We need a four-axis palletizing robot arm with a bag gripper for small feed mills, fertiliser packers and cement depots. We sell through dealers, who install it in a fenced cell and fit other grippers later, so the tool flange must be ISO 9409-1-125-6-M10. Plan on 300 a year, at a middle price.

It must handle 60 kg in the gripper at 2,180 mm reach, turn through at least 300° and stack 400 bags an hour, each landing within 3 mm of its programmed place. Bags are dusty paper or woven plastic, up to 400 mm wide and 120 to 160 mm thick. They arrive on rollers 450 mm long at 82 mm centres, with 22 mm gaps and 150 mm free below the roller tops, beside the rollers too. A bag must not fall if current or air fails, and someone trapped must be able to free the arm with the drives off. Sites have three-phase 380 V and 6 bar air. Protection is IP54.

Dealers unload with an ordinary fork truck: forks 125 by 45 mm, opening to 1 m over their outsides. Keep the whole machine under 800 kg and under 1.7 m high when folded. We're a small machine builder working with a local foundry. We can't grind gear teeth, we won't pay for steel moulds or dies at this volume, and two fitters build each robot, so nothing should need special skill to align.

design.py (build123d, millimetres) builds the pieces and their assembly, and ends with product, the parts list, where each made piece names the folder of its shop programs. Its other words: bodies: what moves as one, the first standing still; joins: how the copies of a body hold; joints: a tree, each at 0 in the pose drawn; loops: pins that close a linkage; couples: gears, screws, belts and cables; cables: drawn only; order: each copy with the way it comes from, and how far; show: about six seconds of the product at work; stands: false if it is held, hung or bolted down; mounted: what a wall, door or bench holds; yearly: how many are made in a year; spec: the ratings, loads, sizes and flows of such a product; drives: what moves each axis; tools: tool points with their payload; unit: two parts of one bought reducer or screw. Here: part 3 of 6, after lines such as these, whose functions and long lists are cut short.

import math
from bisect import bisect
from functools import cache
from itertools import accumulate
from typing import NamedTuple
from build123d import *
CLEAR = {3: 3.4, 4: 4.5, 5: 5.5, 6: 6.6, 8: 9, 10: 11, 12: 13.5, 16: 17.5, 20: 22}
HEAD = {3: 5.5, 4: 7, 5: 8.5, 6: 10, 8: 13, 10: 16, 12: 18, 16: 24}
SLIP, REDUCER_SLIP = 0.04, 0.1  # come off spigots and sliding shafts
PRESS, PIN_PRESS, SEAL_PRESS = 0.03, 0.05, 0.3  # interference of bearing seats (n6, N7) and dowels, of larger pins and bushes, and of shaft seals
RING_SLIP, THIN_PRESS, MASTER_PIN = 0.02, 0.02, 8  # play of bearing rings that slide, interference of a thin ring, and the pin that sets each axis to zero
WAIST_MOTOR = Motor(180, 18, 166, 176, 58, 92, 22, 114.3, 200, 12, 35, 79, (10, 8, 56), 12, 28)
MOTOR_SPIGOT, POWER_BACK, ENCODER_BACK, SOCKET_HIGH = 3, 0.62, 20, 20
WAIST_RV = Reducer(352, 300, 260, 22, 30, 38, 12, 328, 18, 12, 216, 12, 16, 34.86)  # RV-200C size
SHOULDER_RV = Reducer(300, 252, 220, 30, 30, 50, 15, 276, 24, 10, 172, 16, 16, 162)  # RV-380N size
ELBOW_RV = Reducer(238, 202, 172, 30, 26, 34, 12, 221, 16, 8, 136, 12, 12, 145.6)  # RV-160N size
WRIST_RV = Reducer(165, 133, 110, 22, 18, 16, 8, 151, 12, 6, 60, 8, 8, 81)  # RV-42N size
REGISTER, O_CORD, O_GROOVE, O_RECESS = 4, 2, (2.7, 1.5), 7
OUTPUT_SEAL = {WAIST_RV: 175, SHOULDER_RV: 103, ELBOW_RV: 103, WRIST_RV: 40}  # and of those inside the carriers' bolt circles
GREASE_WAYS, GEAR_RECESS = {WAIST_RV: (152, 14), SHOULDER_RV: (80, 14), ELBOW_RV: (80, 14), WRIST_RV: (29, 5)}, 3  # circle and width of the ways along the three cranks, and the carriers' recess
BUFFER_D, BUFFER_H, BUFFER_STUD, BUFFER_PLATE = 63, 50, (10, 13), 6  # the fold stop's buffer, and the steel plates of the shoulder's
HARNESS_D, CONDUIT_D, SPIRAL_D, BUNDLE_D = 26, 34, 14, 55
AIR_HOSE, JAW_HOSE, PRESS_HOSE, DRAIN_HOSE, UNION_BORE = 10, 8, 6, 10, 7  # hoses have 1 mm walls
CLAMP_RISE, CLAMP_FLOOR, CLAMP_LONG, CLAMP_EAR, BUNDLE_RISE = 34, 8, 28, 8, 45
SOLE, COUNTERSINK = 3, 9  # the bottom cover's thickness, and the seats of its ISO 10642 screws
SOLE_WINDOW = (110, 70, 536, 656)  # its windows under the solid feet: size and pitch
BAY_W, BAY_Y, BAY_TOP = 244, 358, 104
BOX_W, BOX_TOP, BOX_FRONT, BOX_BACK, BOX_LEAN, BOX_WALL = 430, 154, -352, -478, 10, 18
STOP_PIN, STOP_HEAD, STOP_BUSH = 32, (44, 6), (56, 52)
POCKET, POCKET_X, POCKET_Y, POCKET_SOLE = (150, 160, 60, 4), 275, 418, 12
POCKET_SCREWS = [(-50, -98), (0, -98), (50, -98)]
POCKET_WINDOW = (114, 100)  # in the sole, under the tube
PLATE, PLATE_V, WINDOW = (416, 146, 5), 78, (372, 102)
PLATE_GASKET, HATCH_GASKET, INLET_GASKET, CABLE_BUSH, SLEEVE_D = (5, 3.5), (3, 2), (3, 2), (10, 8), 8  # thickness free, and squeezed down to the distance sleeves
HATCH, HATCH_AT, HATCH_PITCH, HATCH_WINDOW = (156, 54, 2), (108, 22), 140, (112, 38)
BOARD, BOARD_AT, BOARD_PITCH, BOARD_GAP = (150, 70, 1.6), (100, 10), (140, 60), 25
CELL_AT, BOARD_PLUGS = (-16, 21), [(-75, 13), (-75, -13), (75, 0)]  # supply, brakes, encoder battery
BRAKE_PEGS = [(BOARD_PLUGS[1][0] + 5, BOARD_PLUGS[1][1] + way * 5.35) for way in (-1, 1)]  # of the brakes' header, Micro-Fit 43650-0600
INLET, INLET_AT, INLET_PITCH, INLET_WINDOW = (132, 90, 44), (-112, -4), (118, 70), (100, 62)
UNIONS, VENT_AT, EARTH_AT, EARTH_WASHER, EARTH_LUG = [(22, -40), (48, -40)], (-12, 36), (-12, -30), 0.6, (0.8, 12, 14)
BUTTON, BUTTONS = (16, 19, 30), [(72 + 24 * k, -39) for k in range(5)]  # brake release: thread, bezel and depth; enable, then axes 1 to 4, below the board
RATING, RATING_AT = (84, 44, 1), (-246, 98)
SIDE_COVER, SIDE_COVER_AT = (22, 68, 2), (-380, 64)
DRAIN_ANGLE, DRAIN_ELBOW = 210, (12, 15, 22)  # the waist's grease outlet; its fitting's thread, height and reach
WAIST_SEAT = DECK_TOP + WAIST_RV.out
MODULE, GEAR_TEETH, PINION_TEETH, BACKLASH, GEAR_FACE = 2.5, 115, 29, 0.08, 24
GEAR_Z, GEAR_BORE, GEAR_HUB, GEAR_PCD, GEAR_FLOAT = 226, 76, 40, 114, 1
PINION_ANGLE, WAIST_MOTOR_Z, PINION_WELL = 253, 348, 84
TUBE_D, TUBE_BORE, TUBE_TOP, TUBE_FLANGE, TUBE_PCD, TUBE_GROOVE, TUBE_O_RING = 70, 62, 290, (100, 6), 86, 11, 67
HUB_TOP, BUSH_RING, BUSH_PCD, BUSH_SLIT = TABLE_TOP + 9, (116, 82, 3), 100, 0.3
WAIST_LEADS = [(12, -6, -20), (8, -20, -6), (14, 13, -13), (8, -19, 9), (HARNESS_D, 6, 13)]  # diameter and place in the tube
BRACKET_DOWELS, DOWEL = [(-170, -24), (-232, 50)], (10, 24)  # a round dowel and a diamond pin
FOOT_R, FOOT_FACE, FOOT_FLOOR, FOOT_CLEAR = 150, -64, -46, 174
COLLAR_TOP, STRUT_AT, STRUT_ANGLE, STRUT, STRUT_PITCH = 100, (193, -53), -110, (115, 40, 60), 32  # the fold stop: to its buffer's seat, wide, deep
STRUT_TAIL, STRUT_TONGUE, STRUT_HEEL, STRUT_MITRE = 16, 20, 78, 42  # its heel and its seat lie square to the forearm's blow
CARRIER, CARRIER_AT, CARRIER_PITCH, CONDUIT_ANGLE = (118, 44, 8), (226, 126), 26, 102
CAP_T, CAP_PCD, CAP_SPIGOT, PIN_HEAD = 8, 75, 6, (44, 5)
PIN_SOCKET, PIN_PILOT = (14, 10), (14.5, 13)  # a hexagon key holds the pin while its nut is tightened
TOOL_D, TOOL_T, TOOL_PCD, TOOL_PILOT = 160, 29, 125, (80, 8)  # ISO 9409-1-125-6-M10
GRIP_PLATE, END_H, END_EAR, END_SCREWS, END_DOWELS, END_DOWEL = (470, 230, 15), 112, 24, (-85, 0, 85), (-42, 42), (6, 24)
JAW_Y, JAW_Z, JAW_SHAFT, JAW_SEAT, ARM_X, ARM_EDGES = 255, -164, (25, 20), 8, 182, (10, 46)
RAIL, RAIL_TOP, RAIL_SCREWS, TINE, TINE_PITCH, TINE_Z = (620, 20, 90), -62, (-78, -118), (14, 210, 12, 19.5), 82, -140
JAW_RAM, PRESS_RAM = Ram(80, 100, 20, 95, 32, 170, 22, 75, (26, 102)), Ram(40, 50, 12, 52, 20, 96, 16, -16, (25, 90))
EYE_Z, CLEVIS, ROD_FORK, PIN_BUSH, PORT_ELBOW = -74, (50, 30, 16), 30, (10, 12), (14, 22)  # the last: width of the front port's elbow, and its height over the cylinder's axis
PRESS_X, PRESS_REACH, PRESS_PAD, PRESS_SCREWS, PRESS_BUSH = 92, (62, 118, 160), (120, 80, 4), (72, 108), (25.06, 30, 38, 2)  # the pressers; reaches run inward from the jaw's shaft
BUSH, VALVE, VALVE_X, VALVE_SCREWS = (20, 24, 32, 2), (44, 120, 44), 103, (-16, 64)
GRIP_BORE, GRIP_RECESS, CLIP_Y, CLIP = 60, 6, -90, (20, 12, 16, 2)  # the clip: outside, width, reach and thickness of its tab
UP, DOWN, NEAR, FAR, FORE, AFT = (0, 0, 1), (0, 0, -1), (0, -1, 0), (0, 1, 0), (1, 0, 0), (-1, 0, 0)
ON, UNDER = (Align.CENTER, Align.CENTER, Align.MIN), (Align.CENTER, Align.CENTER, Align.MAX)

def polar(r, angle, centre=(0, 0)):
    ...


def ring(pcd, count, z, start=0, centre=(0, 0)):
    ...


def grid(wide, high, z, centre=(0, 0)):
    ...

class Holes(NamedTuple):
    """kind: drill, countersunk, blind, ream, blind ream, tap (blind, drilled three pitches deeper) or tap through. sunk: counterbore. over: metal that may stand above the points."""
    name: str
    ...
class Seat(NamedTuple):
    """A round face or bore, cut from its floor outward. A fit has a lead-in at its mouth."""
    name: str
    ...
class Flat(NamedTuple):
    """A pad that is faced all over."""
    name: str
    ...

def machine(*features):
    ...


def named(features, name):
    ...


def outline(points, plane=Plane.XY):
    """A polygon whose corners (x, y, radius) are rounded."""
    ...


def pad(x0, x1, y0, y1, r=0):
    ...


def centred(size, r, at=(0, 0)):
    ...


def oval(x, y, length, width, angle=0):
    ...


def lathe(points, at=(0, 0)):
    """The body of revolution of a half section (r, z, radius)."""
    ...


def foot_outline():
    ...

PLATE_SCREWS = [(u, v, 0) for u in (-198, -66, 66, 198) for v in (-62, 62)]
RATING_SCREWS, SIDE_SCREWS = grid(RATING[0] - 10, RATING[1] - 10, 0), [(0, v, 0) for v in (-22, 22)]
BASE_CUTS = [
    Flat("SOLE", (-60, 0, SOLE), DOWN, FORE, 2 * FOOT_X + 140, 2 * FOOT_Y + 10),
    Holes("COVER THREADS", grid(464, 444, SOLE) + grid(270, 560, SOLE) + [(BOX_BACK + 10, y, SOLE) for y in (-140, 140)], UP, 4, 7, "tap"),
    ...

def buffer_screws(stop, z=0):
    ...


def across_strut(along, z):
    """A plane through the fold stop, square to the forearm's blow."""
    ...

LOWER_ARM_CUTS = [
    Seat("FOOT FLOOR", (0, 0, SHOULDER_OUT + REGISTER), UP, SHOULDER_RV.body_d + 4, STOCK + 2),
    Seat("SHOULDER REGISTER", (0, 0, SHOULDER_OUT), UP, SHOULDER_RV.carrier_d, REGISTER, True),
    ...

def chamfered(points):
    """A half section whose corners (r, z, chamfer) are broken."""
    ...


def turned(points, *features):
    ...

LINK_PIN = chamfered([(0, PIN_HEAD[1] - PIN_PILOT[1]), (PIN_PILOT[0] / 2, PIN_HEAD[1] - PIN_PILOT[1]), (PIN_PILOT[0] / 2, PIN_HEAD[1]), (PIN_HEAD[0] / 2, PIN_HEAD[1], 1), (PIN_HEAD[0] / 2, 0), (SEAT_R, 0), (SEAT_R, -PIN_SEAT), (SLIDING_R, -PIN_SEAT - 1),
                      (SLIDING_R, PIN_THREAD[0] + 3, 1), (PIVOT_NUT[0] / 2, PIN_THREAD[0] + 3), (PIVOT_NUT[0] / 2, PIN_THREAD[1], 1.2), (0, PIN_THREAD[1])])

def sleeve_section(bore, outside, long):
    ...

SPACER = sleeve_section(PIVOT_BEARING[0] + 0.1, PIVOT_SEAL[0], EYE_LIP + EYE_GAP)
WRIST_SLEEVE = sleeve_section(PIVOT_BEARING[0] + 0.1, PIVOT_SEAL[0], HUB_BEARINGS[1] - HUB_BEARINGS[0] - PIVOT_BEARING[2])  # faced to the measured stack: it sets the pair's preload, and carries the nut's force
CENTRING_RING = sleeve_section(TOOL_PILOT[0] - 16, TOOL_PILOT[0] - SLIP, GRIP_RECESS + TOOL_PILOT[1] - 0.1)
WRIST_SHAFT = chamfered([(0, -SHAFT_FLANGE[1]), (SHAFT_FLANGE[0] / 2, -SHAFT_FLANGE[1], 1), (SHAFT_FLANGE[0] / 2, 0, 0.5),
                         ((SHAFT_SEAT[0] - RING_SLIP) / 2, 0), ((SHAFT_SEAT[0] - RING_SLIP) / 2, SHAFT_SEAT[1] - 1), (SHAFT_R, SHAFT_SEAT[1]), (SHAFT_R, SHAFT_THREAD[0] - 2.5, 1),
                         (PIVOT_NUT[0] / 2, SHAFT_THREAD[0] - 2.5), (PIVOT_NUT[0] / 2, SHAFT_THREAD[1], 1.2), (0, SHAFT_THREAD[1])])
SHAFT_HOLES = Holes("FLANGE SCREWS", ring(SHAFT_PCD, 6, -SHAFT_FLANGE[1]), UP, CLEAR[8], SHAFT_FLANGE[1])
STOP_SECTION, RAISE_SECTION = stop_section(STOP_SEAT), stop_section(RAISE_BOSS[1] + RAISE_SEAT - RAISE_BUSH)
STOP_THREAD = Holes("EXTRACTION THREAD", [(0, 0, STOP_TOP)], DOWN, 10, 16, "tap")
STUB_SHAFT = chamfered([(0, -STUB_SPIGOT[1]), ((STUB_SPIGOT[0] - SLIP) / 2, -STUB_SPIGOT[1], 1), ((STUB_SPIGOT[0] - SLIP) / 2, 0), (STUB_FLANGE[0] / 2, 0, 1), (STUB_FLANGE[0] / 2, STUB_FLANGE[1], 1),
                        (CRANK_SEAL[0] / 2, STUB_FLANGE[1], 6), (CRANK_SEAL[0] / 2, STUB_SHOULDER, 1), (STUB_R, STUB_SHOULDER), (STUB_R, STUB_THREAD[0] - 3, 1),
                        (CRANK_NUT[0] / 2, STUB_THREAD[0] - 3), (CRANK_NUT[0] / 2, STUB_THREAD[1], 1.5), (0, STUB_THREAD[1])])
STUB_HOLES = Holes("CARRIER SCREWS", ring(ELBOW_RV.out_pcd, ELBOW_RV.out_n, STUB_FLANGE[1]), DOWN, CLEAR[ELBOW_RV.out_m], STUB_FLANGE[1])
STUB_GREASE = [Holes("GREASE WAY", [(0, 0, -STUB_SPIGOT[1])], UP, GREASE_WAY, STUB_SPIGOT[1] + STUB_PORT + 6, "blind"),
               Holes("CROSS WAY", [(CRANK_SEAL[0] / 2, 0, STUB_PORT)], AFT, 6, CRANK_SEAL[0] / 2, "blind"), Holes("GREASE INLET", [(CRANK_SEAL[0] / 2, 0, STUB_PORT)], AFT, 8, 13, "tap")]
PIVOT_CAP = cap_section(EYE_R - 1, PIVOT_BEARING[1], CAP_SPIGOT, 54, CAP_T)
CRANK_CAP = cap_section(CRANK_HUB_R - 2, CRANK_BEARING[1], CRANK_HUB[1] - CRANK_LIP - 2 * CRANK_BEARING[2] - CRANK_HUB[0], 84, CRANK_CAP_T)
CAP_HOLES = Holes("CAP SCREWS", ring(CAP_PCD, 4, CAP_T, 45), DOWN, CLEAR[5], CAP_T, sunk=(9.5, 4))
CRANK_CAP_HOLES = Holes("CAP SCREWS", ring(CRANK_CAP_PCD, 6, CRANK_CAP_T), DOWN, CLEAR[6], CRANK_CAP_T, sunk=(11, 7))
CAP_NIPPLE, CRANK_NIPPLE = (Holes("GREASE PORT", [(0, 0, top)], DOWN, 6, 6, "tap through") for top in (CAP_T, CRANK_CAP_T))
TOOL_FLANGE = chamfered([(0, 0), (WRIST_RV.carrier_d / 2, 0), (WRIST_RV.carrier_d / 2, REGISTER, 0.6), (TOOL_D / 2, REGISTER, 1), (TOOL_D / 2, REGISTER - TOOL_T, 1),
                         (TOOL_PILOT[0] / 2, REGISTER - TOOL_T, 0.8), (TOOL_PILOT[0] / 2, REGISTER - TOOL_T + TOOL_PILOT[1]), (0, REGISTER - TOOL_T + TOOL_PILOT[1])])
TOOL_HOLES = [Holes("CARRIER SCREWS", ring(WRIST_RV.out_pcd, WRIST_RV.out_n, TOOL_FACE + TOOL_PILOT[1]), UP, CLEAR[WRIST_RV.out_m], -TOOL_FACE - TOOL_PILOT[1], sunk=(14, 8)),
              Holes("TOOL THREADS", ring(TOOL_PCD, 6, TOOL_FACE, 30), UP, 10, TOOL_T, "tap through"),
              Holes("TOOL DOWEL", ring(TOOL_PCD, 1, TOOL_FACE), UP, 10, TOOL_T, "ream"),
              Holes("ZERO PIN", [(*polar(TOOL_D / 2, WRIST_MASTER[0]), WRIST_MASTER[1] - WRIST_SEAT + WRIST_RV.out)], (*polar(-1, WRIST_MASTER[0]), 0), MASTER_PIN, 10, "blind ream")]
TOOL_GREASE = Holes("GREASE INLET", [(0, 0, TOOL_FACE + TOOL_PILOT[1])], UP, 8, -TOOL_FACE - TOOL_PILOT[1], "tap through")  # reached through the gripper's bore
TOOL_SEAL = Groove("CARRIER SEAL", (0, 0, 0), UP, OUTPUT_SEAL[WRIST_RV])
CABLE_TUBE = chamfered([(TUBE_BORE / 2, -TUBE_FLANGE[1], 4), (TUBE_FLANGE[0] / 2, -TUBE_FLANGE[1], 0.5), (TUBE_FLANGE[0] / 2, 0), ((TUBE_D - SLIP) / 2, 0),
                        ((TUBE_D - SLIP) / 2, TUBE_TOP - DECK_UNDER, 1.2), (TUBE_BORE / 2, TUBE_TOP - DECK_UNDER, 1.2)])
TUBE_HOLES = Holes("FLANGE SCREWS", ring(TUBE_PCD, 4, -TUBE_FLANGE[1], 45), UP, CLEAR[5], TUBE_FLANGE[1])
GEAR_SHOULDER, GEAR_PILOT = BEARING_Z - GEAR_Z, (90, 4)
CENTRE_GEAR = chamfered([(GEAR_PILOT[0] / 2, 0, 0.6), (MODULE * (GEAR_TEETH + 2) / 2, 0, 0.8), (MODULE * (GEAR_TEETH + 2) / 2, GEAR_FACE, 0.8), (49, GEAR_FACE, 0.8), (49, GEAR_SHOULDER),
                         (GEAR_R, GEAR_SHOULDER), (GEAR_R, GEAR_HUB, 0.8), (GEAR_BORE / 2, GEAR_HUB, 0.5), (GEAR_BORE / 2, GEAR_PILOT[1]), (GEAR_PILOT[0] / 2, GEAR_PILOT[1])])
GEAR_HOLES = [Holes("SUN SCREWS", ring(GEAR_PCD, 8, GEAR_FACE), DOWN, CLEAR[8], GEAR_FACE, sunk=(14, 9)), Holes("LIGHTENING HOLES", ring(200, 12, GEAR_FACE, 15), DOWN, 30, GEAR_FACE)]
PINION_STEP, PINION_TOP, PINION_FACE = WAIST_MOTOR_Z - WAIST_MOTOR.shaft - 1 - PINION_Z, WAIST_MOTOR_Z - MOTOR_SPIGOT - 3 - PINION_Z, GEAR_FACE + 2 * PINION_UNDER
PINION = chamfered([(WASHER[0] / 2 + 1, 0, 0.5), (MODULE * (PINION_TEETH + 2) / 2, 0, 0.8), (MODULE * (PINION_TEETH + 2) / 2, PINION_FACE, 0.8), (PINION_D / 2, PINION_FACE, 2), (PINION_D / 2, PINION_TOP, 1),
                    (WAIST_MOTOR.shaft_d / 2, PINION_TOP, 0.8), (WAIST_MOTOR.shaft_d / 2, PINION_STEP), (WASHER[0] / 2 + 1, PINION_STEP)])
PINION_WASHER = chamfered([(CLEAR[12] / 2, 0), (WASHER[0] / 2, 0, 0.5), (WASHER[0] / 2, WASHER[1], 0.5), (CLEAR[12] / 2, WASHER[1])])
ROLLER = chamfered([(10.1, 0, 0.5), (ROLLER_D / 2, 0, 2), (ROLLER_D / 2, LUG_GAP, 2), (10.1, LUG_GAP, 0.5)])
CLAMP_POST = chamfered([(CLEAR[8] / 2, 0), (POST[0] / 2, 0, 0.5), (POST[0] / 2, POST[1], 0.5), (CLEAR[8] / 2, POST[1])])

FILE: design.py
SHAFT_STEP = ARM_X - GRIP_PLATE[2] / 2 - BUSH[3] - 0.1
SHAFT_END = GRIP_PLATE[0] / 2 + JAW_SEAT
JAW_SHAFT_SECTION = chamfered([(0, -SHAFT_END), ((JAW_SHAFT[1] - SLIP) / 2, -SHAFT_END, 0.8), ((JAW_SHAFT[1] - SLIP) / 2, -SHAFT_STEP), (JAW_SHAFT[0] / 2, -SHAFT_STEP), (JAW_SHAFT[0] / 2, SHAFT_STEP),
                               ((JAW_SHAFT[1] - SLIP) / 2, SHAFT_STEP), ((JAW_SHAFT[1] - SLIP) / 2, SHAFT_END, 0.8), (0, SHAFT_END)])
JAW_SHAFT_HOLES = [Holes("END THREAD", [(0, 0, way * SHAFT_END)], (0, 0, -way), 10, 21, "tap") for way in (1, -1)]
PRESS_FLANGE = PRESS_X + GRIP_PLATE[2] / 2 + PRESS_BUSH[3]
PRESS_SPACER = sleeve_section(JAW_SHAFT[0] + 0.2, BUSH[2], SHAFT_STEP - PRESS_FLANGE - 0.4)
TINE_SECTION = chamfered([(0, -TINE[3]), ((TINE[2] - SLIP) / 2, -TINE[3], 0.6), ((TINE[2] - SLIP) / 2, 0), (TINE[0] / 2, 0), (TINE[0] / 2, TINE[1] - 14), (4, TINE[1], 1), (0, TINE[1])])
TINE_THREAD, TINE_WASHER = Holes("END THREAD", [(0, 0, -TINE[3])], UP, 6, 12, "tap"), (6.4, 18, 1.6)


def make_link_pin():
    with BuildPart() as p:
        revolve(outline(LINK_PIN, Plane.XZ), Axis.Z)
        with BuildSketch(Plane.XY.offset(PIN_HEAD[1])):
            RegularPolygon(PIN_SOCKET[0] / 2, 6, major_radius=False)
        extrude(amount=-PIN_SOCKET[1], mode=Mode.SUBTRACT)
    return p.part


def make_pivot_spacer():
    return turned(SPACER)


def make_wrist_shaft():
    return turned(WRIST_SHAFT, SHAFT_HOLES)


def make_wrist_sleeve():
    return turned(WRIST_SLEEVE)


def make_centring_ring():
    return turned(CENTRING_RING)


def make_stop_pin():  # struck at full speed it bends 15 mm at 106 kN, which takes the robot's 1.6 kJ, and is then renewed
    return turned(STOP_SECTION, STOP_THREAD)


def make_raise_stop_pin():  # bears the elbow's peak, 11.6 kN, at 590 MPa; struck at full speed it bends 25 mm at 24 kN, which takes the forearm's 600 J, and is then renewed
    return turned(RAISE_SECTION, STOP_THREAD)


def make_stub_shaft():
    return turned(STUB_SHAFT, STUB_HOLES, *STUB_GREASE)


def make_pivot_cap():
    return turned(PIVOT_CAP, CAP_HOLES, CAP_NIPPLE)


def make_crank_cap():
    return turned(CRANK_CAP, CRANK_CAP_HOLES, CRANK_NIPPLE)


def make_tool_flange():
    return turned(TOOL_FLANGE, TOOL_SEAL, TOOL_GREASE, *TOOL_HOLES)


def make_cable_tube():
    with BuildPart() as p:
        revolve(outline(CABLE_TUBE, Plane.XZ), Axis.Z)
        revolve(pad(TUBE_D / 2 - O_GROOVE[1], TUBE_D / 2, TUBE_GROOVE - O_GROOVE[0] / 2, TUBE_GROOVE + O_GROOVE[0] / 2).moved(Plane.XZ.location), Axis.Z, mode=Mode.SUBTRACT)
        machine(TUBE_HOLES)
    return p.part


def make_pinion_washer():
    return turned(PINION_WASHER)


def make_lifting_roller():
    return turned(ROLLER)


def make_clamp_post():
    return turned(CLAMP_POST)


def make_jaw_shaft():
    return turned(JAW_SHAFT_SECTION, *JAW_SHAFT_HOLES)


def make_press_spacer():
    return turned(PRESS_SPACER)


def make_tine():
    return turned(TINE_SECTION, TINE_THREAD)


def teeth(count):
    """A spur gear's outline, 20 degrees, with a tooth on +x; the tips stand outside the blank."""
    pitch = MODULE * count / 2
    base, root, tip = pitch * math.cos(math.radians(20)), pitch - 1.25 * MODULE, pitch + 1.2 * MODULE
    roll = lambda r: math.tan(math.acos(min(base / r, 1))) - math.acos(min(base / r, 1))
    half = lambda r: math.degrees((math.pi * MODULE - 2 * BACKLASH) / (4 * pitch) + roll(pitch) - roll(r))
    low, edges = max(root + 0.1, base), []
    for k in range(count):
        at = lambda r, way, turn=0: polar(r, 360 * (k + turn) / count + way * half(r))
        edges += [Edge.make_three_point_arc(at(low, -1), at(pitch, -1), at(tip, -1)), Edge.make_line(at(tip, -1), at(tip, 1)), Edge.make_three_point_arc(at(tip, 1), at(pitch, 1), at(low, 1)),
                  Edge.make_line(at(low, 1), at(root, 1)), Edge.make_three_point_arc(at(root, 1), polar(root, 360 * (k + 0.5) / count), at(root, -1, 1)), Edge.make_line(at(root, -1, 1), at(low, -1, 1))]
    return Face(Wire(edges))


def make_centre_gear():
    with BuildPart() as p:
        revolve(outline(CENTRE_GEAR, Plane.XZ), Axis.Z)
        extrude(teeth(GEAR_TEETH), GEAR_HUB, dir=UP, mode=Mode.INTERSECT)
        machine(*GEAR_HOLES)
    return p.part


KEYWAY = WAIST_MOTOR.shaft_d / 2 + 3.3  # DIN 6885, 10 x 8


def make_waist_pinion():
    with BuildPart() as p:
        revolve(outline(PINION, Plane.XZ), Axis.Z)
        extrude(teeth(PINION_TEETH), PINION_TOP, dir=UP, mode=Mode.INTERSECT)
        extrude(pad(0, KEYWAY, -WAIST_MOTOR.key[0] / 2, WAIST_MOTOR.key[0] / 2), PINION_TOP, mode=Mode.SUBTRACT)
    return p.part


# ---------------------------------------------------------------- pieces cut from sheet and plate, lying on z = 0
def plate(face, thick, holes=(), windows=(), drilled=()):
    """holes: (points, d) that the laser cuts."""
    with BuildPart() as p:
        extrude(face, thick, dir=UP)
        for points, d in holes:
            with Locations(*[(q[0], q[1], 0) for q in points]):
                Cylinder(d / 2, thick, align=ON, mode=Mode.SUBTRACT)
        for window in windows:
            extrude(window, thick, dir=UP, mode=Mode.SUBTRACT)
        machine(*drilled)
    return p.part


def threads_in(thick, name, points, d):
    return Holes(name, [(p[0], p[1], thick) for p in points], DOWN, d, thick, "tap through")


HATCH_SCREWS = [(way * HATCH_PITCH / 2, 0, 0) for way in (-1, 1)]
PLATE_THREADS = [threads_in(PLATE[2], "INLET THREADS", grid(*INLET_PITCH, 0, INLET_AT), 5), threads_in(PLATE[2], "SPACER THREADS", grid(*BOARD_PITCH, 0, BOARD_AT), 3),
                 threads_in(PLATE[2], "HATCH THREADS", [(x + HATCH_AT[0], HATCH_AT[1]) for x, _, _ in HATCH_SCREWS], 4), threads_in(PLATE[2], "EARTH THREAD", [EARTH_AT], 5)]


def connector_plate_blank():
    return plate(centred(PLATE, 5), PLATE[2], [(PLATE_SCREWS, CLEAR[5]), (UNIONS, 14.2), ([VENT_AT], 20.2), (BUTTONS, BUTTON[0] + 0.2)], [centred(INLET_WINDOW, 4, INLET_AT), centred(HATCH_WINDOW, 4, HATCH_AT)])


def make_connector_plate():
    with BuildPart() as p:
        add(connector_plate_blank())
        machine(*PLATE_THREADS)
    return p.part


def make_plate_gasket():
    return plate(centred(PLATE, 5), PLATE_GASKET[0], [(PLATE_SCREWS, SLEEVE_D + 0.5)], [centred(WINDOW, 10)])


def make_hatch_gasket():
    return plate(centred(HATCH, 5), HATCH_GASKET[0], [(HATCH_SCREWS, SLEEVE_D + 0.5)], [centred(HATCH_WINDOW, 4)])


def make_inlet_gasket():
    return plate(centred(INLET, 6), INLET_GASKET[0], [(grid(*INLET_PITCH, 0), SLEEVE_D + 0.5)], [centred(INLET_WINDOW, 4)])


BUSH_SCREWS = ring(BUSH_PCD, 4, 0)


def make_cable_bush():  # closes the waist's tube and grips its cables, which are laid in through the slits with their plugs on
    slits = [pad(math.hypot(x, y), BUSH_RING[0], -BUSH_SLIT / 2, BUSH_SLIT / 2).rotate(Axis.Z, math.degrees(math.atan2(y, x))) for _, x, y in WAIST_LEADS]
    return plate(Face(Wire.make_circle(BUSH_RING[0] / 2)), CABLE_BUSH[0], [(BUSH_SCREWS, SLEEVE_D + 0.5), *(([(x, y)], d) for d, x, y in WAIST_LEADS)], slits)


def make_bush_ring():
    return plate(Face(Wire.make_circle(BUSH_RING[0] / 2)), BUSH_RING[2], [(BUSH_SCREWS, CLEAR[5]), ([(0, 0)], BUSH_RING[1])])


def make_battery_hatch():
    return plate(centred(HATCH, 5), HATCH[2], [(HATCH_SCREWS, CLEAR[4])])


def make_rating_plate():
    return plate(centred(RATING, 4), RATING[2], [(RATING_SCREWS, CLEAR[3])])


def make_side_cover():
    return plate(centred(SIDE_COVER, 6), SIDE_COVER[2], [(SIDE_SCREWS, CLEAR[5])])


BOTTOM_HOLES = Holes("SCREWS", [(x, y, 0) for x, y, _ in named(BASE_CUTS, "COVER THREADS").points], UP, CLEAR[4], SOLE, "countersunk")


def bottom_cover_blank():
    with BuildSketch() as s:
        add([foot_outline(), pad(BOX_BACK + 1, BOX_FRONT, -BOX_W / 2, BOX_W / 2, 10), pad(-BAY_W / 2, BAY_W / 2, -BAY_Y, BAY_Y, 8)])
    return plate(s.face(), SOLE, [(named(BASE_CUTS, "ANCHORS").points, CLEAR[20] + 2)], [centred(SOLE_WINDOW[:2], 20, at) for at in grid(*SOLE_WINDOW[2:], 0)])


def make_bottom_cover():  # bedded in flange sealant
    with BuildPart() as p:
        add(bottom_cover_blank())
        machine(BOTTOM_HOLES)
    return p.part


def make_foot_cover():
    return plate(Face(Wire.make_circle(FOOT_R - 12)), 2, [(named(LOWER_ARM_CUTS, "COVER THREADS").points, CLEAR[5])])


def make_pocket_sole():
    return plate(pad(-POCKET[0] / 2, POCKET[0] / 2, -POCKET[1] / 2 - 34, POCKET[1] / 2 - 8, 6), POCKET_SOLE, [(POCKET_SCREWS, CLEAR[12])], [centred(POCKET_WINDOW, 12, (0, 6))])


def make_fork_pocket():
    length, wide, high, wall = POCKET
    with BuildPart() as p:
        with BuildSketch(Plane.YZ):
            RectangleRounded(wide, high, 2 * wall)
            RectangleRounded(wide - 2 * wall, high - 2 * wall, wall, mode=Mode.SUBTRACT)
        extrude(amount=length / 2, both=True)
    return p.part


STRUT_SEAT, STRUT_STEP = across_strut(STRUT[0], STRUT_TONGUE - STRUT[2] / 2), across_strut(STRUT_HEEL, 0)
STRUT_REBATE = Flat("REBATE", tuple(STRUT_STEP.from_local_coords((22, 0, -44))), DOWN, tuple(STRUT_STEP.x_dir), 140, 88, STRUT[2] - STRUT_TONGUE + 1)
STRUT_HOLES = Holes("SCREWS", [(x, 0, STRUT_TONGUE) for x in (0, STRUT_PITCH)], DOWN, CLEAR[12], STRUT_TONGUE, sunk=(20, 10))
STRUT_THREAD = Holes("BUFFER THREAD", [tuple(STRUT_SEAT.origin)], tuple(-STRUT_SEAT.z_dir), BUFFER_STUD[0], BUFFER_STUD[1] + 3, "tap")

def fold_stop_blank():
    with BuildPart() as p:
        extrude(pad(-STRUT[1] / 2, STRUT[1] / 2, STRUT_TONGUE - STRUT[2], STRUT_TONGUE).moved(Plane.YZ.offset(-STRUT_TAIL).location), 2 * STRUT[0])
        split(bisect_by=STRUT_SEAT, keep=Keep.BOTTOM)
    return p.part


def make_fold_stop():  # its heel is pushed against the collar before the screws are tightened, and passes the blow into the arm
    with BuildPart() as p:
        add(fold_stop_blank())
        machine(STRUT_REBATE, STRUT_HOLES, STRUT_THREAD)
    return p.part


CARRIER_CLAMP = CARRIER[0] - 14 - 22
CARRIER_THREAD = threads_in(CARRIER[2], "CLAMP THREAD", [(CARRIER_CLAMP, 0)], 8)


def clamp_carrier_blank():
    x, y = CARRIER[0] - 14, CARRIER[1] / 2
    return plate(outline([(-14, -14, 6), (x - 50, -y - 8, 6), (x, -y - 8, 5), (x, y + 8, 5), (x - 50, y + 8, 6), (-14, 14, 6)]), CARRIER[2], [([(0, 0), (CARRIER_PITCH, 0)], CLEAR[8])])


def make_clamp_carrier():
    with BuildPart() as p:
        add(clamp_carrier_blank())
        machine(CARRIER_THREAD)
    return p.part


def make_battery_board():
    return plate(centred(BOARD, 0), BOARD[2], [(grid(*BOARD_PITCH, 0), 3.2), (BRAKE_PEGS, 3), ([(CELL_AT[0] + 2.75, CELL_AT[1] + 6), (CELL_AT[0] + 49.23, CELL_AT[1] - 6)], 2.64)])  # pegs of the Keystone 2460 holder


# ---------------------------------------------------------------- gripper
GRIP_T = GRIP_PLATE[2]
CLEVIS_SCREWS = [(x, 0) for x in (-17, 17)]
CLEVIS_DROP = -EYE_Z - GRIP_T
CLEVISES = [*((-way * ARM_X, way * JAW_RAM.eye) for way in (1, -1)), *((-PRESS_X, way * PRESS_RAM.eye) for way in (1, -1))]
CLEVIS_SEATS = Holes("CLEVIS SCREWS", [(x + u, y, GRIP_T) for x, y in CLEVISES for u, _ in CLEVIS_SCREWS], DOWN, CLEAR[8], GRIP_T, sunk=(14, 8.5))
GRIP_PILOT = Seat("PILOT", (0, 0, GRIP_T - GRIP_RECESS), UP, TOOL_PILOT[0], GRIP_RECESS, True)
GRIP_ENDS = [Flat("END", (way * GRIP_PLATE[0] / 2, 0, GRIP_T / 2), (way, 0, 0), FAR, GRIP_PLATE[1] + 4, GRIP_T + 1, 2) for way in (1, -1)]
GRIP_HOLES = [Holes("DOWEL", ring(TOOL_PCD, 1, GRIP_T), DOWN, DOWEL[0] - PRESS, GRIP_T, "ream"),
              threads_in(GRIP_T, "VALVE AND CLIP THREADS", [*((VALVE_X, y) for y in VALVE_SCREWS), (VALVE_X + CLIP[2], CLIP_Y)], 5),
              *[Holes("END THREADS", [(end.at[0], y, GRIP_T / 2) for y in END_SCREWS], (-end.out[0], 0, 0), 8, 18, "tap") for end in GRIP_ENDS],
              *[Holes("END DOWELS", [(end.at[0], y, GRIP_T / 2) for y in END_DOWELS], (-end.out[0], 0, 0), END_DOWEL[0] - PRESS, END_DOWEL[1] / 2 + 2, "blind ream") for end in GRIP_ENDS]]


def gripper_plate_blank():
    length, wide, _ = GRIP_PLATE
    return plate(centred((length + 2, wide), 0), GRIP_T, [(ring(TOOL_PCD, 6, 0, 30), CLEAR[10]), ([(0, 0)], GRIP_BORE)], [oval(-way * 160, -way * 20, 110, 36, 90) for way in (1, -1)])


def make_gripper_plate():
    with BuildPart() as p:
        add(gripper_plate_blank())
        machine(*GRIP_ENDS, GRIP_PILOT, CLEVIS_SEATS, *GRIP_HOLES)
    return p.part


END_HOLES = Holes("PLATE SCREWS", [(y, -GRIP_T / 2, GRIP_T) for y in END_SCREWS], DOWN, CLEAR[8], GRIP_T)
END_DOWEL_HOLES = Holes("DOWELS", [(y, -GRIP_T / 2, GRIP_T) for y in END_DOWELS], DOWN, END_DOWEL[0], GRIP_T, "ream")
END_SHAFT_HOLES = Holes("SHAFT SCREWS", [(y, JAW_Z, GRIP_T) for y in (-JAW_Y, JAW_Y)], DOWN, CLEAR[10], GRIP_T)
END_SEATS = [Seat("SHAFT SEAT", (y, JAW_Z, JAW_SEAT), DOWN, JAW_SHAFT[1], JAW_SEAT, True) for y in (-JAW_Y, JAW_Y)]


def end_plate_blank():  # arched over a bag 185 thick and 460 wide
    half = [(JAW_Y - END_EAR, -END_H, 16), (JAW_Y - END_EAR, JAW_Z - END_EAR, END_EAR), (JAW_Y + END_EAR, JAW_Z - END_EAR, END_EAR), (JAW_Y + END_EAR, -60, 30), (JAW_Y - 80, 0, 30)]
    return plate(outline([*half, *((-x, y, r) for x, y, r in half[::-1])]), GRIP_T, [], [oval(x, -54, 58, 18, 90) for x in range(-160, 161, 40)])


def make_end_plate():
    with BuildPart() as p:
        add(end_plate_blank())
        machine(END_HOLES, END_DOWEL_HOLES, END_SHAFT_HOLES, *END_SEATS)
    return p.part


ARM_HOLES = [Holes("BUSH BORE", [(0, 0, GRIP_T)], DOWN, BUSH[1], GRIP_T, "ream"), Holes("PIN BUSH BORE", [(*JAW_RAM.lever, GRIP_T)], DOWN, PIN_BUSH[1], GRIP_T, "ream"),
             Holes("RAIL SCREWS", [(ARM_EDGES[1], v, GRIP_T / 2) for v in RAIL_SCREWS], AFT, CLEAR[8], ARM_EDGES[1] - ARM_EDGES[0])]


def jaw_arm_blank():
    (inner, outer), (u, v), bottom = ARM_EDGES, JAW_RAM.lever, RAIL_SCREWS[1] - 14
    return plate(outline([(inner, bottom, 2), (outer, bottom, 4), (outer, v + 18, 18), (u - 12, v + 18, 16), (-34, -4, 28), (inner, RAIL_TOP + 14, 10)]), GRIP_T)


def make_jaw_arm():
    with BuildPart() as p:
        add(jaw_arm_blank())
        machine(*ARM_HOLES)
    return p.part


PRESS_UNDER = -END_H - JAW_Z + PRESS_PAD[2]  # raised, the pad lies level with the end plates' arches
PRESS_ARM_HOLES = [Holes("BUSH BORE", [(0, 0, GRIP_T)], DOWN, PRESS_BUSH[1], GRIP_T, "ream"), Holes("PIN BUSH BORE", [(*PRESS_RAM.lever, GRIP_T)], DOWN, PIN_BUSH[1], GRIP_T, "ream"),
                   Holes("PLATE SCREWS", [(-u, PRESS_UNDER + GRIP_T / 2, GRIP_T) for u in PRESS_SCREWS], DOWN, CLEAR[6], GRIP_T)]
PRESS_THREADS = [Holes("ARM THREADS", [(way * (PRESS_X - GRIP_T / 2), u, GRIP_T / 2) for u in PRESS_SCREWS], (-way, 0, 0), 6, 17, "tap") for way in (-1, 1)]


def press_arm_blank():  # reaches over the bag's shoulder, and under the cylinder's rod
    (u, v), (root, tip, _), top = PRESS_RAM.lever, PRESS_REACH, PRESS_UNDER + GRIP_T
    return plate(outline([(-25, -25, 24), (24, -25, 24), (u + 16, v + 15, 13), (u - 14, v + 15, 13), (u - 20, top + 4, 8), (-tip, top, 3), (-tip, PRESS_UNDER, 3), (-root, PRESS_UNDER, 20), (-25, 20, 20)]), GRIP_T)


def make_press_arm():
    with BuildPart() as p:
        add(press_arm_blank())
        machine(*PRESS_ARM_HOLES)
    return p.part


def press_plate_blank():  # y runs inward from the jaw's shaft; it narrows to pass the cylinder
    half = [(PRESS_X - GRIP_T / 2, PRESS_REACH[0], 2), (PRESS_X - GRIP_T / 2, PRESS_REACH[1], 2), (PRESS_PAD[0] / 2, PRESS_REACH[1], 6), (PRESS_PAD[0] / 2, PRESS_REACH[2], 12)]
    return plate(outline([*half, *((-x, y, r) for x, y, r in half[::-1])]), GRIP_T)


def make_press_plate():
    with BuildPart() as p:
        add(press_plate_blank())
        machine(*PRESS_THREADS)
    return p.part


def make_press_pad():
    return plate(centred(PRESS_PAD, 12), PRESS_PAD[2])


TINES_X = [(k - 3.5) * TINE_PITCH for k in range(8)]
RAIL_HOLES = [threads_in(RAIL[1], "ARM THREADS", [(x, v) for x in (-ARM_X, ARM_X) for v in RAIL_SCREWS], 8), Holes("TINE SEATS", [(x, TINE_Z, RAIL[1]) for x in TINES_X], DOWN, TINE[2], RAIL[1], "ream")]


def make_jaw_rail():
    with BuildPart() as p:
        extrude(pad(-RAIL[0] / 2, RAIL[0] / 2, RAIL_TOP - RAIL[2], RAIL_TOP), RAIL[1])
        machine(*RAIL_HOLES)
    return p.part


CLEVIS_H = CLEVIS_DROP + 13
CLEVIS_FORK = Flat("FORK", (0, 0, CLEVIS_DROP - 15), UP, FAR, CLEVIS[1], CLEVIS[2] + 0.2, CLEVIS_H - CLEVIS_DROP + 15)
CLEVIS_HOLES = [Holes("PIN", [(-CLEVIS[0] / 2, 0, CLEVIS_DROP)], FORE, 10, CLEVIS[0], "ream"), Holes("THREADS", [(*p, 0) for p in CLEVIS_SCREWS], UP, 8, 16, "tap")]


def make_cylinder_clevis():
    with BuildPart() as p:
        Box(CLEVIS[0], CLEVIS[1], CLEVIS_H, align=ON)
        machine(CLEVIS_FORK, *CLEVIS_HOLES)
    return p.part


# ---------------------------------------------------------------- bought: servo motors, z = 0 on the flange, sockets on +x
def motor_outline(m, size, flutes=True):
    """The housing's square, cut away at the corners for the flange screws."""
    a, c = size / 2, m.pcd / 2 * math.sqrt(0.5) - HEAD[m.screw] / 2 - 2
    corner = [(a, c - 6, 2), (a - 5, c), (c, c, HEAD[m.screw] / 2), (c, a - 5), (c - 6, a, 2)] if flutes else [(a, a - size / 10, 3), (a - size / 10, a, 3)]
    return outline([(*polar(math.hypot(p[0], p[1]), math.degrees(math.atan2(p[1], p[0])) + 90 * k), *p[2:]) for k in range(4) for p in corner])


def socket(m, d, z):
    with BuildPart() as p:
        with Locations(Plane((m.body / 2 - 3, 0, z), UP, FORE)):
            Box(d + 6, d + 6, 9, align=ON)
            Cylinder(d / 2 - 3, SOCKET_HIGH + 3, align=ON)
    return p.part


def power_z(m):
    return round(m.length * POWER_BACK) + 30 * (m.frame > 100)


def encoder_z(m):
    return m.length + m.brake - ENCODER_BACK


@cache
def make_motor_stator(m):
    r = m.shaft_d / 2 + 2.5
    with BuildPart() as p:
        extrude(motor_outline(m, m.frame, False), m.flange)
        extrude(motor_outline(m, m.body), m.length)
        if m.frame > 100:
            with PolarLocations(m.body / 2, 4):
                with Locations(*[(0, y, m.flange + 12) for y in (-42, -30, -18, 18, 30, 42)]):
                    Box(5, 5, m.length - m.flange - 24, align=ON, mode=Mode.SUBTRACT)  # cooling ribs
        Cylinder((m.spigot - 2 * SLIP) / 2, MOTOR_SPIGOT, align=UNDER)
        add(socket(m, m.plug_d, power_z(m)))
        add(lathe([(0, -MOTOR_SPIGOT), (r + 0.05, -MOTOR_SPIGOT), (r + 0.05, m.flange + 8), (m.body * 0.29 + 1, m.flange + 8), (m.body * 0.29 + 1, m.length - 14), (r + 0.05, m.length - 14),
                   (r + 0.05, m.length), (0, m.length)]), mode=Mode.SUBTRACT)
        machine(motor_holes(m))
    return p.part


def motor_holes(m):
    return Holes("FLANGE SCREWS", ring(m.pcd, 4, m.flange, 45), DOWN, CLEAR[m.screw], m.flange)


def key_z(m):
    return -m.shaft + 5 + m.key[2] / 2


@cache
def make_motor_rotor(m):
    r, core, tip = m.shaft_d / 2 + 2.5, m.body * 0.29, (m.shaft_d - SLIP / 2) / 2
    with BuildPart() as p:
        add(lathe(chamfered([(0, -m.shaft), (tip, -m.shaft, 1), (tip, -MOTOR_SPIGOT - 3), (r, -MOTOR_SPIGOT - 3), (r, m.flange + 8.1), (core, m.flange + 8.1), (core, m.length - 14.1), (r, m.length - 14.1),
                             (r, m.length + 6), (core, m.length + 6), (core, m.length + 12), (r - 4, m.length + 12), (r - 4, m.length + m.brake - 8), (0, m.length + m.brake - 8)])))
        add(make_key(m), mode=Mode.SUBTRACT)
        machine(Holes("END THREAD", [(0, 0, -m.shaft)], UP, m.end_screw, 2.3 * m.end_screw, "tap"))
    return p.part


@cache
def make_key(m):  # DIN 6885 A
    wide, high, long = m.key
    with BuildPart() as p:
        extrude(oval(0, 0, long, wide).moved(Plane((m.shaft_d / 2 - 0.62 * high, 0, key_z(m)), UP, FORE).location), high)
    return p.part


@cache
def make_motor_brake(m):
    r = m.shaft_d / 2 + 2.5
    with BuildPart() as p:
        extrude(motor_outline(m, m.body).moved(Location((0, 0, m.length))), m.brake)
        chamfer(p.faces().sort_by(Axis.Z)[-1].edges(), 1.5)
        add(socket(m, ENCODER_PLUG, encoder_z(m)))
        add(lathe([(0, m.length), (r + 1, m.length), (r + 1, m.length + 5.7), (m.body * 0.29 + 2, m.length + 5.7), (m.body * 0.29 + 2, m.length + 12.3), (r - 3.5, m.length + 12.3),
                   (r - 3.5, m.length + m.brake - 7), (0, m.length + m.brake - 7)]), mode=Mode.SUBTRACT)
    return p.part


@cache
def make_motor_encoder(m):
    z = m.length + m.brake
    with BuildPart() as p:
        add(lathe([(0, z), (m.cap_d / 2 + 8, z), (m.cap_d / 2 + 8, z + 4, 2), (m.cap_d / 2, z + 4), (m.cap_d / 2 - 3, z + m.cap - 2, 6), (m.cap_d / 5, z + m.cap - 2), (m.cap_d / 5, z + m.cap), (0, z + m.cap)]))
    return p.part


ENCODER_PLUG, PLUG_RISE, PLUG_REACH = 20, 30, 62


@cache
def make_plug(d):
    """An angled round plug: z = 0 at the foot of its coupling nut, the cable leaves along +y."""
    with BuildPart() as p:
        add(lathe(chamfered([(d / 2 - 3, 0), (d / 2 + 1, 0, 1), (d / 2 + 1, 15, 1), (d / 2 - 2, 15), (d / 2 - 2, PLUG_RISE + d / 2, 3), (0, PLUG_RISE + d / 2), (0, 12), (d / 2 - 3, 12)])))
        steps = [(0, 0), (d / 2 - 3, 0), (d / 2 - 3, 20), (d / 2, 20), (d / 2, 32), (d / 2 - 2, 32), (d / 2 - 2, 40), (d / 2, 40), (d / 2, 54), (d / 2 - 4, PLUG_REACH), (0, PLUG_REACH)]
        add(lathe(steps).moved(Plane((0, 0, PLUG_RISE), FORE, FAR).location))
    return p.part


def plug_place(m, z):
    return Plane((m.body / 2 + SOCKET_HIGH - 12, 0, z), DOWN, FORE).location


# ---------------------------------------------------------------- bought: cycloidal reducers, z = 0 on the flange's seat, +z toward the motor
@cache
def make_o_ring(bore):
    with BuildPart() as p:
        Torus((bore + O_CORD) / 2, O_CORD / 2)
    return p.part


def case_holes(rv):
    start = {WAIST_RV: PINION_ANGLE, SHOULDER_RV: 7.5, ELBOW_RV: 11.25, WRIST_RV: 15}[rv]
    return Holes("CASE SCREWS", ring(rv.case_pcd, rv.case_n, -rv.flange, start), UP, rv.case_m if rv == SHOULDER_RV else CLEAR[rv.case_m], rv.flange)


def out_holes(rv):
    return Holes("OUTPUT THREADS", ring(rv.out_pcd, rv.out_n, -rv.out, 15 if rv == WAIST_RV else 0), UP, rv.out_m, 2 * rv.out_m, "tap")


@cache
def make_reducer_case(rv):
    r, b, low = rv.carrier_d / 2, (rv.body_d - REDUCER_SLIP) / 2, -rv.flange - rv.front
    with BuildPart() as p:
        add(lathe(chamfered([(r, rv.rear), (b, rv.rear, 1), (b, 0), (rv.flange_d / 2, 0, 0.5), (rv.flange_d / 2, -rv.flange, 0.5), (b, -rv.flange), (b, low, 1), (r, low),
                             (r, -rv.flange), (r - 8, -rv.flange), (r - 8, 0), (r, 0)])))
        machine(case_holes(rv))
    return p.part


def input_steps(m, gap):
    """The input gear's sleeve and tip: radii, and the levels of its mouth, the motor shaft's end and its tip."""
    return m.shaft_d / 2 + (10 if m.frame > 100 else 7), m.shaft_d / 2 + 1, gap - MOTOR_SPIGOT - 4, gap - m.shaft, gap - m.shaft - (45 if m.frame > 100 else 30)


@cache
def make_reducer_carrier(rv, m=None, gap=0):
    r = (rv.carrier_d - REDUCER_SLIP) / 2
    if m:
        sleeve, tip, _, end, _ = input_steps(m, gap)
        bore = [(tip + 0.05, -rv.out), (tip + 0.05, end - 11), (sleeve + 1, end - 11), (sleeve + 1, rv.rear)]
    else:
        bore = [(GEAR_BORE / 2, -rv.out), (GEAR_BORE / 2, -50.1), (SUN_R + 0.05, -50.1), (SUN_R + 0.05, rv.rear)]
    with BuildPart() as p:
        add(lathe(chamfered([(r, rv.rear), (r, 0.05), (r - 8, 0.05), (r - 8, -rv.flange - 0.05), (r, -rv.flange - 0.05), (r, -rv.out, 0.6), *bore])))
        machine(out_holes(rv), Seat("RECESS", (0, 0, GEAR_RECESS - rv.out), DOWN, OUTPUT_SEAL[rv] - 4, GEAR_RECESS),
                Holes("GREASE WAYS", ring(GREASE_WAYS[rv][0], 3, -rv.out), UP, GREASE_WAYS[rv][1], rv.out + rv.rear))
    return p.part


@cache
def make_input_gear(rv, m, gap):
    sleeve, tip, mouth, end, last = input_steps(m, gap)
    with BuildPart() as p:
        add(lathe(chamfered([(m.shaft_d / 2, mouth, 0.8), (sleeve, mouth, 0.5), (sleeve, end - 10), (tip, end - 10), (tip, last, 1), (CLEAR[m.end_screw] / 2, last), (CLEAR[m.end_screw] / 2, end), (m.shaft_d / 2, end)])))
        extrude(pad(0, m.shaft_d / 2 + 0.38 * m.key[1] + 0.3, -m.key[0] / 2, m.key[0] / 2).moved(Location((0, 0, end))), mouth - end, mode=Mode.SUBTRACT)
    return p.part


SUN_R, SUN_TOP = 66, GEAR_Z - WAIST_SEAT
SUN_THREADS = Holes("GEAR THREADS", ring(GEAR_PCD, 8, SUN_TOP), DOWN, 8, 18, "tap")


def make_waist_sun():
    with BuildPart() as p:
        add(lathe(chamfered([(GEAR_BORE / 2, -50), (SUN_R, -50), (SUN_R, SUN_TOP), ((GEAR_PILOT[0] - SLIP) / 2, SUN_TOP), ((GEAR_PILOT[0] - SLIP) / 2, SUN_TOP + 3.5, 0.5), (GEAR_BORE / 2, SUN_TOP + 3.5)])))
        machine(SUN_THREADS)
    return p.part


# ---------------------------------------------------------------- bought: bearings, seals, fasteners and fittings
@cache
def make_bearing_ring(size, inner):
    bore, outside, wide = size
    part, deep = (bore * 0.58 + outside * 0.42) / 2, (outside - bore) / 12
    race = lambda r: [(r, 0), (r, wide / 3), (r + deep, wide / 3 + 1), (r + deep, 2 * wide / 3 - 1), (r, 2 * wide / 3), (r, wide)]
    return turned(chamfered([*race(part), (bore / 2, wide, 0.5), (bore / 2, 0, 0.5)] if inner else [*race(part + 0.03), (outside / 2, wide, 0.5), (outside / 2, 0, 0.5)]))


@cache
def make_lip_seal(size):
    r, R, wide = size[0] / 2, (size[1] + SEAL_PRESS) / 2, size[2]
    return turned([(r + 0.8, 0), (R, 0), (R, wide), (R - 1.5, wide), (R - 1.5, 2), (r + 2.5, 2), (r + 2.5, wide - 1), (r, wide - 1), (r, wide - 2.5)])


@cache
def make_locknut(size):
    """A slotted nut with a spring ring staked into its crown, which grips the thread."""
    d, _, outside, high, body = size
    with BuildPart() as p:
        add(lathe(chamfered([(d / 2, 0, 0.5), (outside / 2, 0, 0.5), (outside / 2, body, 0.5), (outside / 2 - 3, body), (outside / 2 - 3, high, 1), (d / 2, high)])))
        with PolarLocations(outside / 2, 4):
            Box(4, 5, body, align=ON, mode=Mode.SUBTRACT)
    return p.part


@cache
def make_screw(d, length):  # ISO 4762
    with BuildPart() as p:
        add(lathe(chamfered([(0, d), (HEAD[d] / 2, d, d / 10), (HEAD[d] / 2, 0), (d / 2, 0), (d / 2, -length, 0.6), (0, -length)])))
        with BuildSketch(Plane.XY.offset(d)):
            RegularPolygon({3: 2.5, 4: 3, 5: 4, 6: 5, 8: 6, 10: 8, 12: 10, 16: 14}[d] / 2, 6, major_radius=False)
        extrude(amount=-0.55 * d, mode=Mode.SUBTRACT)
    return p.part


@cache
def make_countersunk_screw():  # ISO 10642, M4 x 8
    with BuildPart() as p:
        add(lathe([(0, 0), (4.48, 0), (2, -2.48), (2, -7.5), (1.5, -8), (0, -8)]))
        with BuildSketch():
            RegularPolygon(1.25, 6, major_radius=False)
        extrude(amount=-1.5, mode=Mode.SUBTRACT)
    return p.part


@cache
def make_grease_plug(d, length):  # ISO 4026
    with BuildPart() as p:
        add(lathe(chamfered([(0, 0), (d / 2, 0), (d / 2, -length, 0.6), (0, -length)])))
        with BuildSketch():
            RegularPolygon(d / 4, 6, major_radius=False)
        extrude(amount=-0.4 * d, mode=Mode.SUBTRACT)
    return p.part


@cache
def make_dowel(d, length):  # ISO 2338
    return turned(chamfered([(0, 0), (d / 2, 0, 1), (d / 2, length, 1), (0, length)]))


@cache
def make_diamond_pin(d, length):
    """Its lower half is pressed in. The head bears on two lands at +y and -y, and gives way along x, where the round dowel stands."""
    r, land = (d - RING_SLIP) / 2, d / 5
    with BuildPart() as p:
        with BuildSketch(Plane.XY.offset(length / 2)):
            Polygon((0.4 * d, 0), (land / 2, r), (-land / 2, r), (-0.4 * d, 0), (-land / 2, -r), (land / 2, -r), align=None)
        extrude(amount=length / 2)
        revolve(outline(chamfered([(0, 0), (r, 0), (r, length, 1), (0, length)]), Plane.XZ), Axis.Z, mode=Mode.INTERSECT)
        revolve(outline(chamfered([(0, 0), (d / 2, 0, 1), (d / 2, length / 2), (0, length / 2)]), Plane.XZ), Axis.Z)
    return p.part


def fitting(flats, high, points):
    """A turned fitting with a hexagon on z = 0."""
    with BuildPart() as p:
        with BuildSketch():
            RegularPolygon(flats / 2, 6, major_radius=False)
        extrude(amount=high)
        revolve(outline(points, Plane.XZ), Axis.Z)
    return p.part


def make_grease_nipple():  # DIN 71412 A
    return fitting(7, 3, [(0, -5), (3, -5), (3, 1), (2.2, 4), (2.2, 6), (3.25, 7.5), (2.2, 10), (0, 10)])


def make_release_button():
    """Its bezel stands on z = 0 and guards the plunger, which lies 3 below the rim."""
    d, bezel, deep = BUTTON
    return turned([(0, -deep), (d / 2 - 0.6, -deep), (d / 2 - 0.6, -12), (d / 2, -12), (d / 2, 0), (bezel / 2, 0), (bezel / 2, 6), (6.5, 6), (6.5, 3), (0, 3)])


def make_board_spacer():
    with BuildPart() as p:
        add(fitting(5.5, BOARD_GAP, [(0, -PLATE[2]), (1.5, -PLATE[2]), (1.5, 1), (0, 1)]))
        machine(Holes("THREAD", [(0, 0, BOARD_GAP)], DOWN, 3, 8))
    return p.part


def make_bulkhead(d, flats, high, bore, plugged=False):
    with BuildPart() as p:
        add(fitting(flats, 6, [(0, -12), (d / 2, -12), (d / 2, 6), (flats / 2 - 1, 6), (flats / 2 - 1, high, 2), (0, high)]))
        machine(Holes("WAY", [(0, 0, high)], DOWN, bore, 3), Holes("WAY", [(0, 0, -12)], UP, bore, high + (7 if plugged else 12)))
    return p.part


def make_drain_elbow():
    """Stands on z = 0; the hose leaves along +x."""
    d, high, reach = DRAIN_ELBOW
    with BuildPart() as p:
        add(fitting(17, 6, [(0, -10), (d / 2, -10), (d / 2, 1), (7.5, 1), (7.5, high + 8, 2), (0, high + 8)]))
        add(Solid.make_cylinder(7, reach, Plane((0, 0, high), z_dir=FORE)))
        machine(Holes("WAY", [(0, 0, -10)], UP, UNION_BORE + 1, high + 14), Holes("WAY", [(0, 0, high)], FORE, UNION_BORE, reach))
    return p.part


def make_nut(d, flats, high=4):
    with BuildPart() as p:
        with BuildSketch():
            RegularPolygon(flats / 2, 6, major_radius=False)
            Circle(d / 2, mode=Mode.SUBTRACT)
        extrude(amount=high)
    return p.part


@cache
def make_washer(bore, outside, thick):
    return turned([(bore / 2, 0), (outside / 2, 0), (outside / 2, thick), (bore / 2, thick)])


@cache
def make_shoulder_screw(length):  # ISO 7379, 10 x length, M8
    r = (10 - SLIP) / 2
    with BuildPart() as p:
        add(lathe(chamfered([(0, 7), (8, 7, 0.8), (8, 0), (r, 0), (r, -length), (4, -length), (4, -length - 13, 0.6), (0, -length - 13)])))
        with BuildSketch(Plane.XY.offset(7)):
            RegularPolygon(2.5, 6, major_radius=False)
        extrude(amount=-4, mode=Mode.SUBTRACT)
    return p.part


def make_earth_lug():
    """A ring terminal whose barrel stands up beside the stud."""
    thick, reach, high = EARTH_LUG
    with BuildPart() as p:
        extrude(oval(-reach / 2, 0, reach + 10, 10), thick)
        with Locations((-reach, 0, 0)):
            Cylinder(3.2, high, align=ON)
        machine(Holes("EYE", [(0, 0, 0)], UP, 5.3, thick), Holes("BARREL", [(-reach, 0, high)], DOWN, 4.1, high - 4))
    return p.part


def make_buffer():
    d, stud = BUFFER_STUD
    return turned([(0, -stud), (d / 2, -stud), (d / 2, 0), (BUFFER_D / 2, 0), (BUFFER_D / 2, BUFFER_H, 4), (0, BUFFER_H)])


def make_block_buffer(stop):
    """Its screws bear on the steel plate, at the foot of two wells in the block."""
    top = stop.size[2] + BUFFER_PLATE
    with BuildPart() as p:
        extrude(centred(stop.size, 5), top)
        fillet(p.faces().sort_by(Axis.Z)[-1].edges(), 3)
        machine(Holes("SCREWS", buffer_screws(stop, top), DOWN, CLEAR[8], top, sunk=(15, stop.size[2])))
    return p.part


def make_stop_bush():
    bore = (STOP_PIN + PIN_PRESS) / 2
    return turned([(bore, 0), (STOP_BUSH[0] / 2, 0, 1), (STOP_BUSH[0] / 2, STOP_BUSH[1], 5), (bore, STOP_BUSH[1])])


def cap_threads(d, rise):
    return Holes("CAP THREADS", [(0, way * (d / 2 + 7), rise) for way in (-1, 1)], DOWN, 5, 14, "tap")


@cache
def make_clamp(d, rise=CLAMP_RISE):
    """The lower half of a split clamp. It stands on z = 0; the conduit runs along x, and ribs in the bore grip it."""
    with BuildPart() as p:
        Box(CLAMP_LONG, d + 26, rise, align=ON)
        with Locations((0, 0, rise)):
            Cylinder(d / 2, CLAMP_LONG, rotation=(0, 90, 0), mode=Mode.SUBTRACT)
        machine(Holes("SCREW", [(0, 0, rise)], DOWN, CLEAR[8], rise, sunk=(15, rise - CLAMP_FLOOR)), cap_threads(d, rise))
    return p.part


@cache
def make_clamp_cap(d):
    """The upper half; z = 0 on the split."""
    half, top = d / 2 + 13, d / 2 + 8
    with BuildPart() as p:
        extrude(outline([(-half, 0), (half, 0), (half, top, 12), (-half, top, 12)], Plane.YZ), CLAMP_LONG / 2, both=True)
        Cylinder(d / 2, CLAMP_LONG, rotation=(0, 90, 0), mode=Mode.SUBTRACT)
        machine(Holes("SCREWS", cap_threads(d, top).points, DOWN, CLEAR[5], top, sunk=(9.5, top - CLAMP_EAR)))
    return p.part


def make_lead_clip():  # DIN 3016
    """Stands on z = 0 with its screw on the origin; the lead runs along y."""
    outside, wide, reach, thick = CLIP
    with BuildPart() as p:
        extrude(pad(-6, reach, -wide / 2, wide / 2), thick)
        with Locations((reach, 0, outside / 2)):
            Cylinder(outside / 2, wide, rotation=(90, 0, 0))
            Cylinder(SPIRAL_D / 2, wide, rotation=(90, 0, 0), mode=Mode.SUBTRACT)
        machine(Holes("EYE", [(0, 0, 0)], UP, CLEAR[5], thick))
    return p.part


INLET_HOLES = Holes("SCREWS", grid(*INLET_PITCH, 5), DOWN, CLEAR[5], 5)


def make_inlet():
    """Multipole bulkhead housing with its inserts and two locking levers."""
    wide, high, deep = INLET
    with BuildPart() as p:
        extrude(centred(INLET, 6), 5)
        extrude(centred((wide - 28, high - 8), 8), deep)
        extrude(centred((wide - 36, high - 32), 4), -18)
        extrude(centred((wide - 36, high - 16), 5).moved(Location((0, 0, deep))), -14, mode=Mode.SUBTRACT)
        with Locations((0, 0, deep - 14)):
            with GridLocations(10, 12, 8, 5):
                Cylinder(1.3, 10, align=ON)
        for way in (1, -1):
            extrude(outline([(way * 14, 12, 4), (way * 46, 10, 4), (way * 78, 36, 4), (way * 70, 48, 4), (way * 34, 32, 4), (way * 14, 34, 4)], Plane.XZ.offset(high / 2 - 4)), 4, dir=NEAR)
            extrude(outline([(way * 14, 12, 4), (way * 46, 10, 4), (way * 78, 36, 4), (way * 70, 48, 4), (way * 34, 32, 4), (way * 14, 34, 4)], Plane.XZ.offset(4 - high / 2)), 4, dir=FAR)
            with Locations((way * 69, 0, 39)):
                Cylinder(4, high - 4, rotation=(90, 0, 0))
        machine(INLET_HOLES)
    return p.part
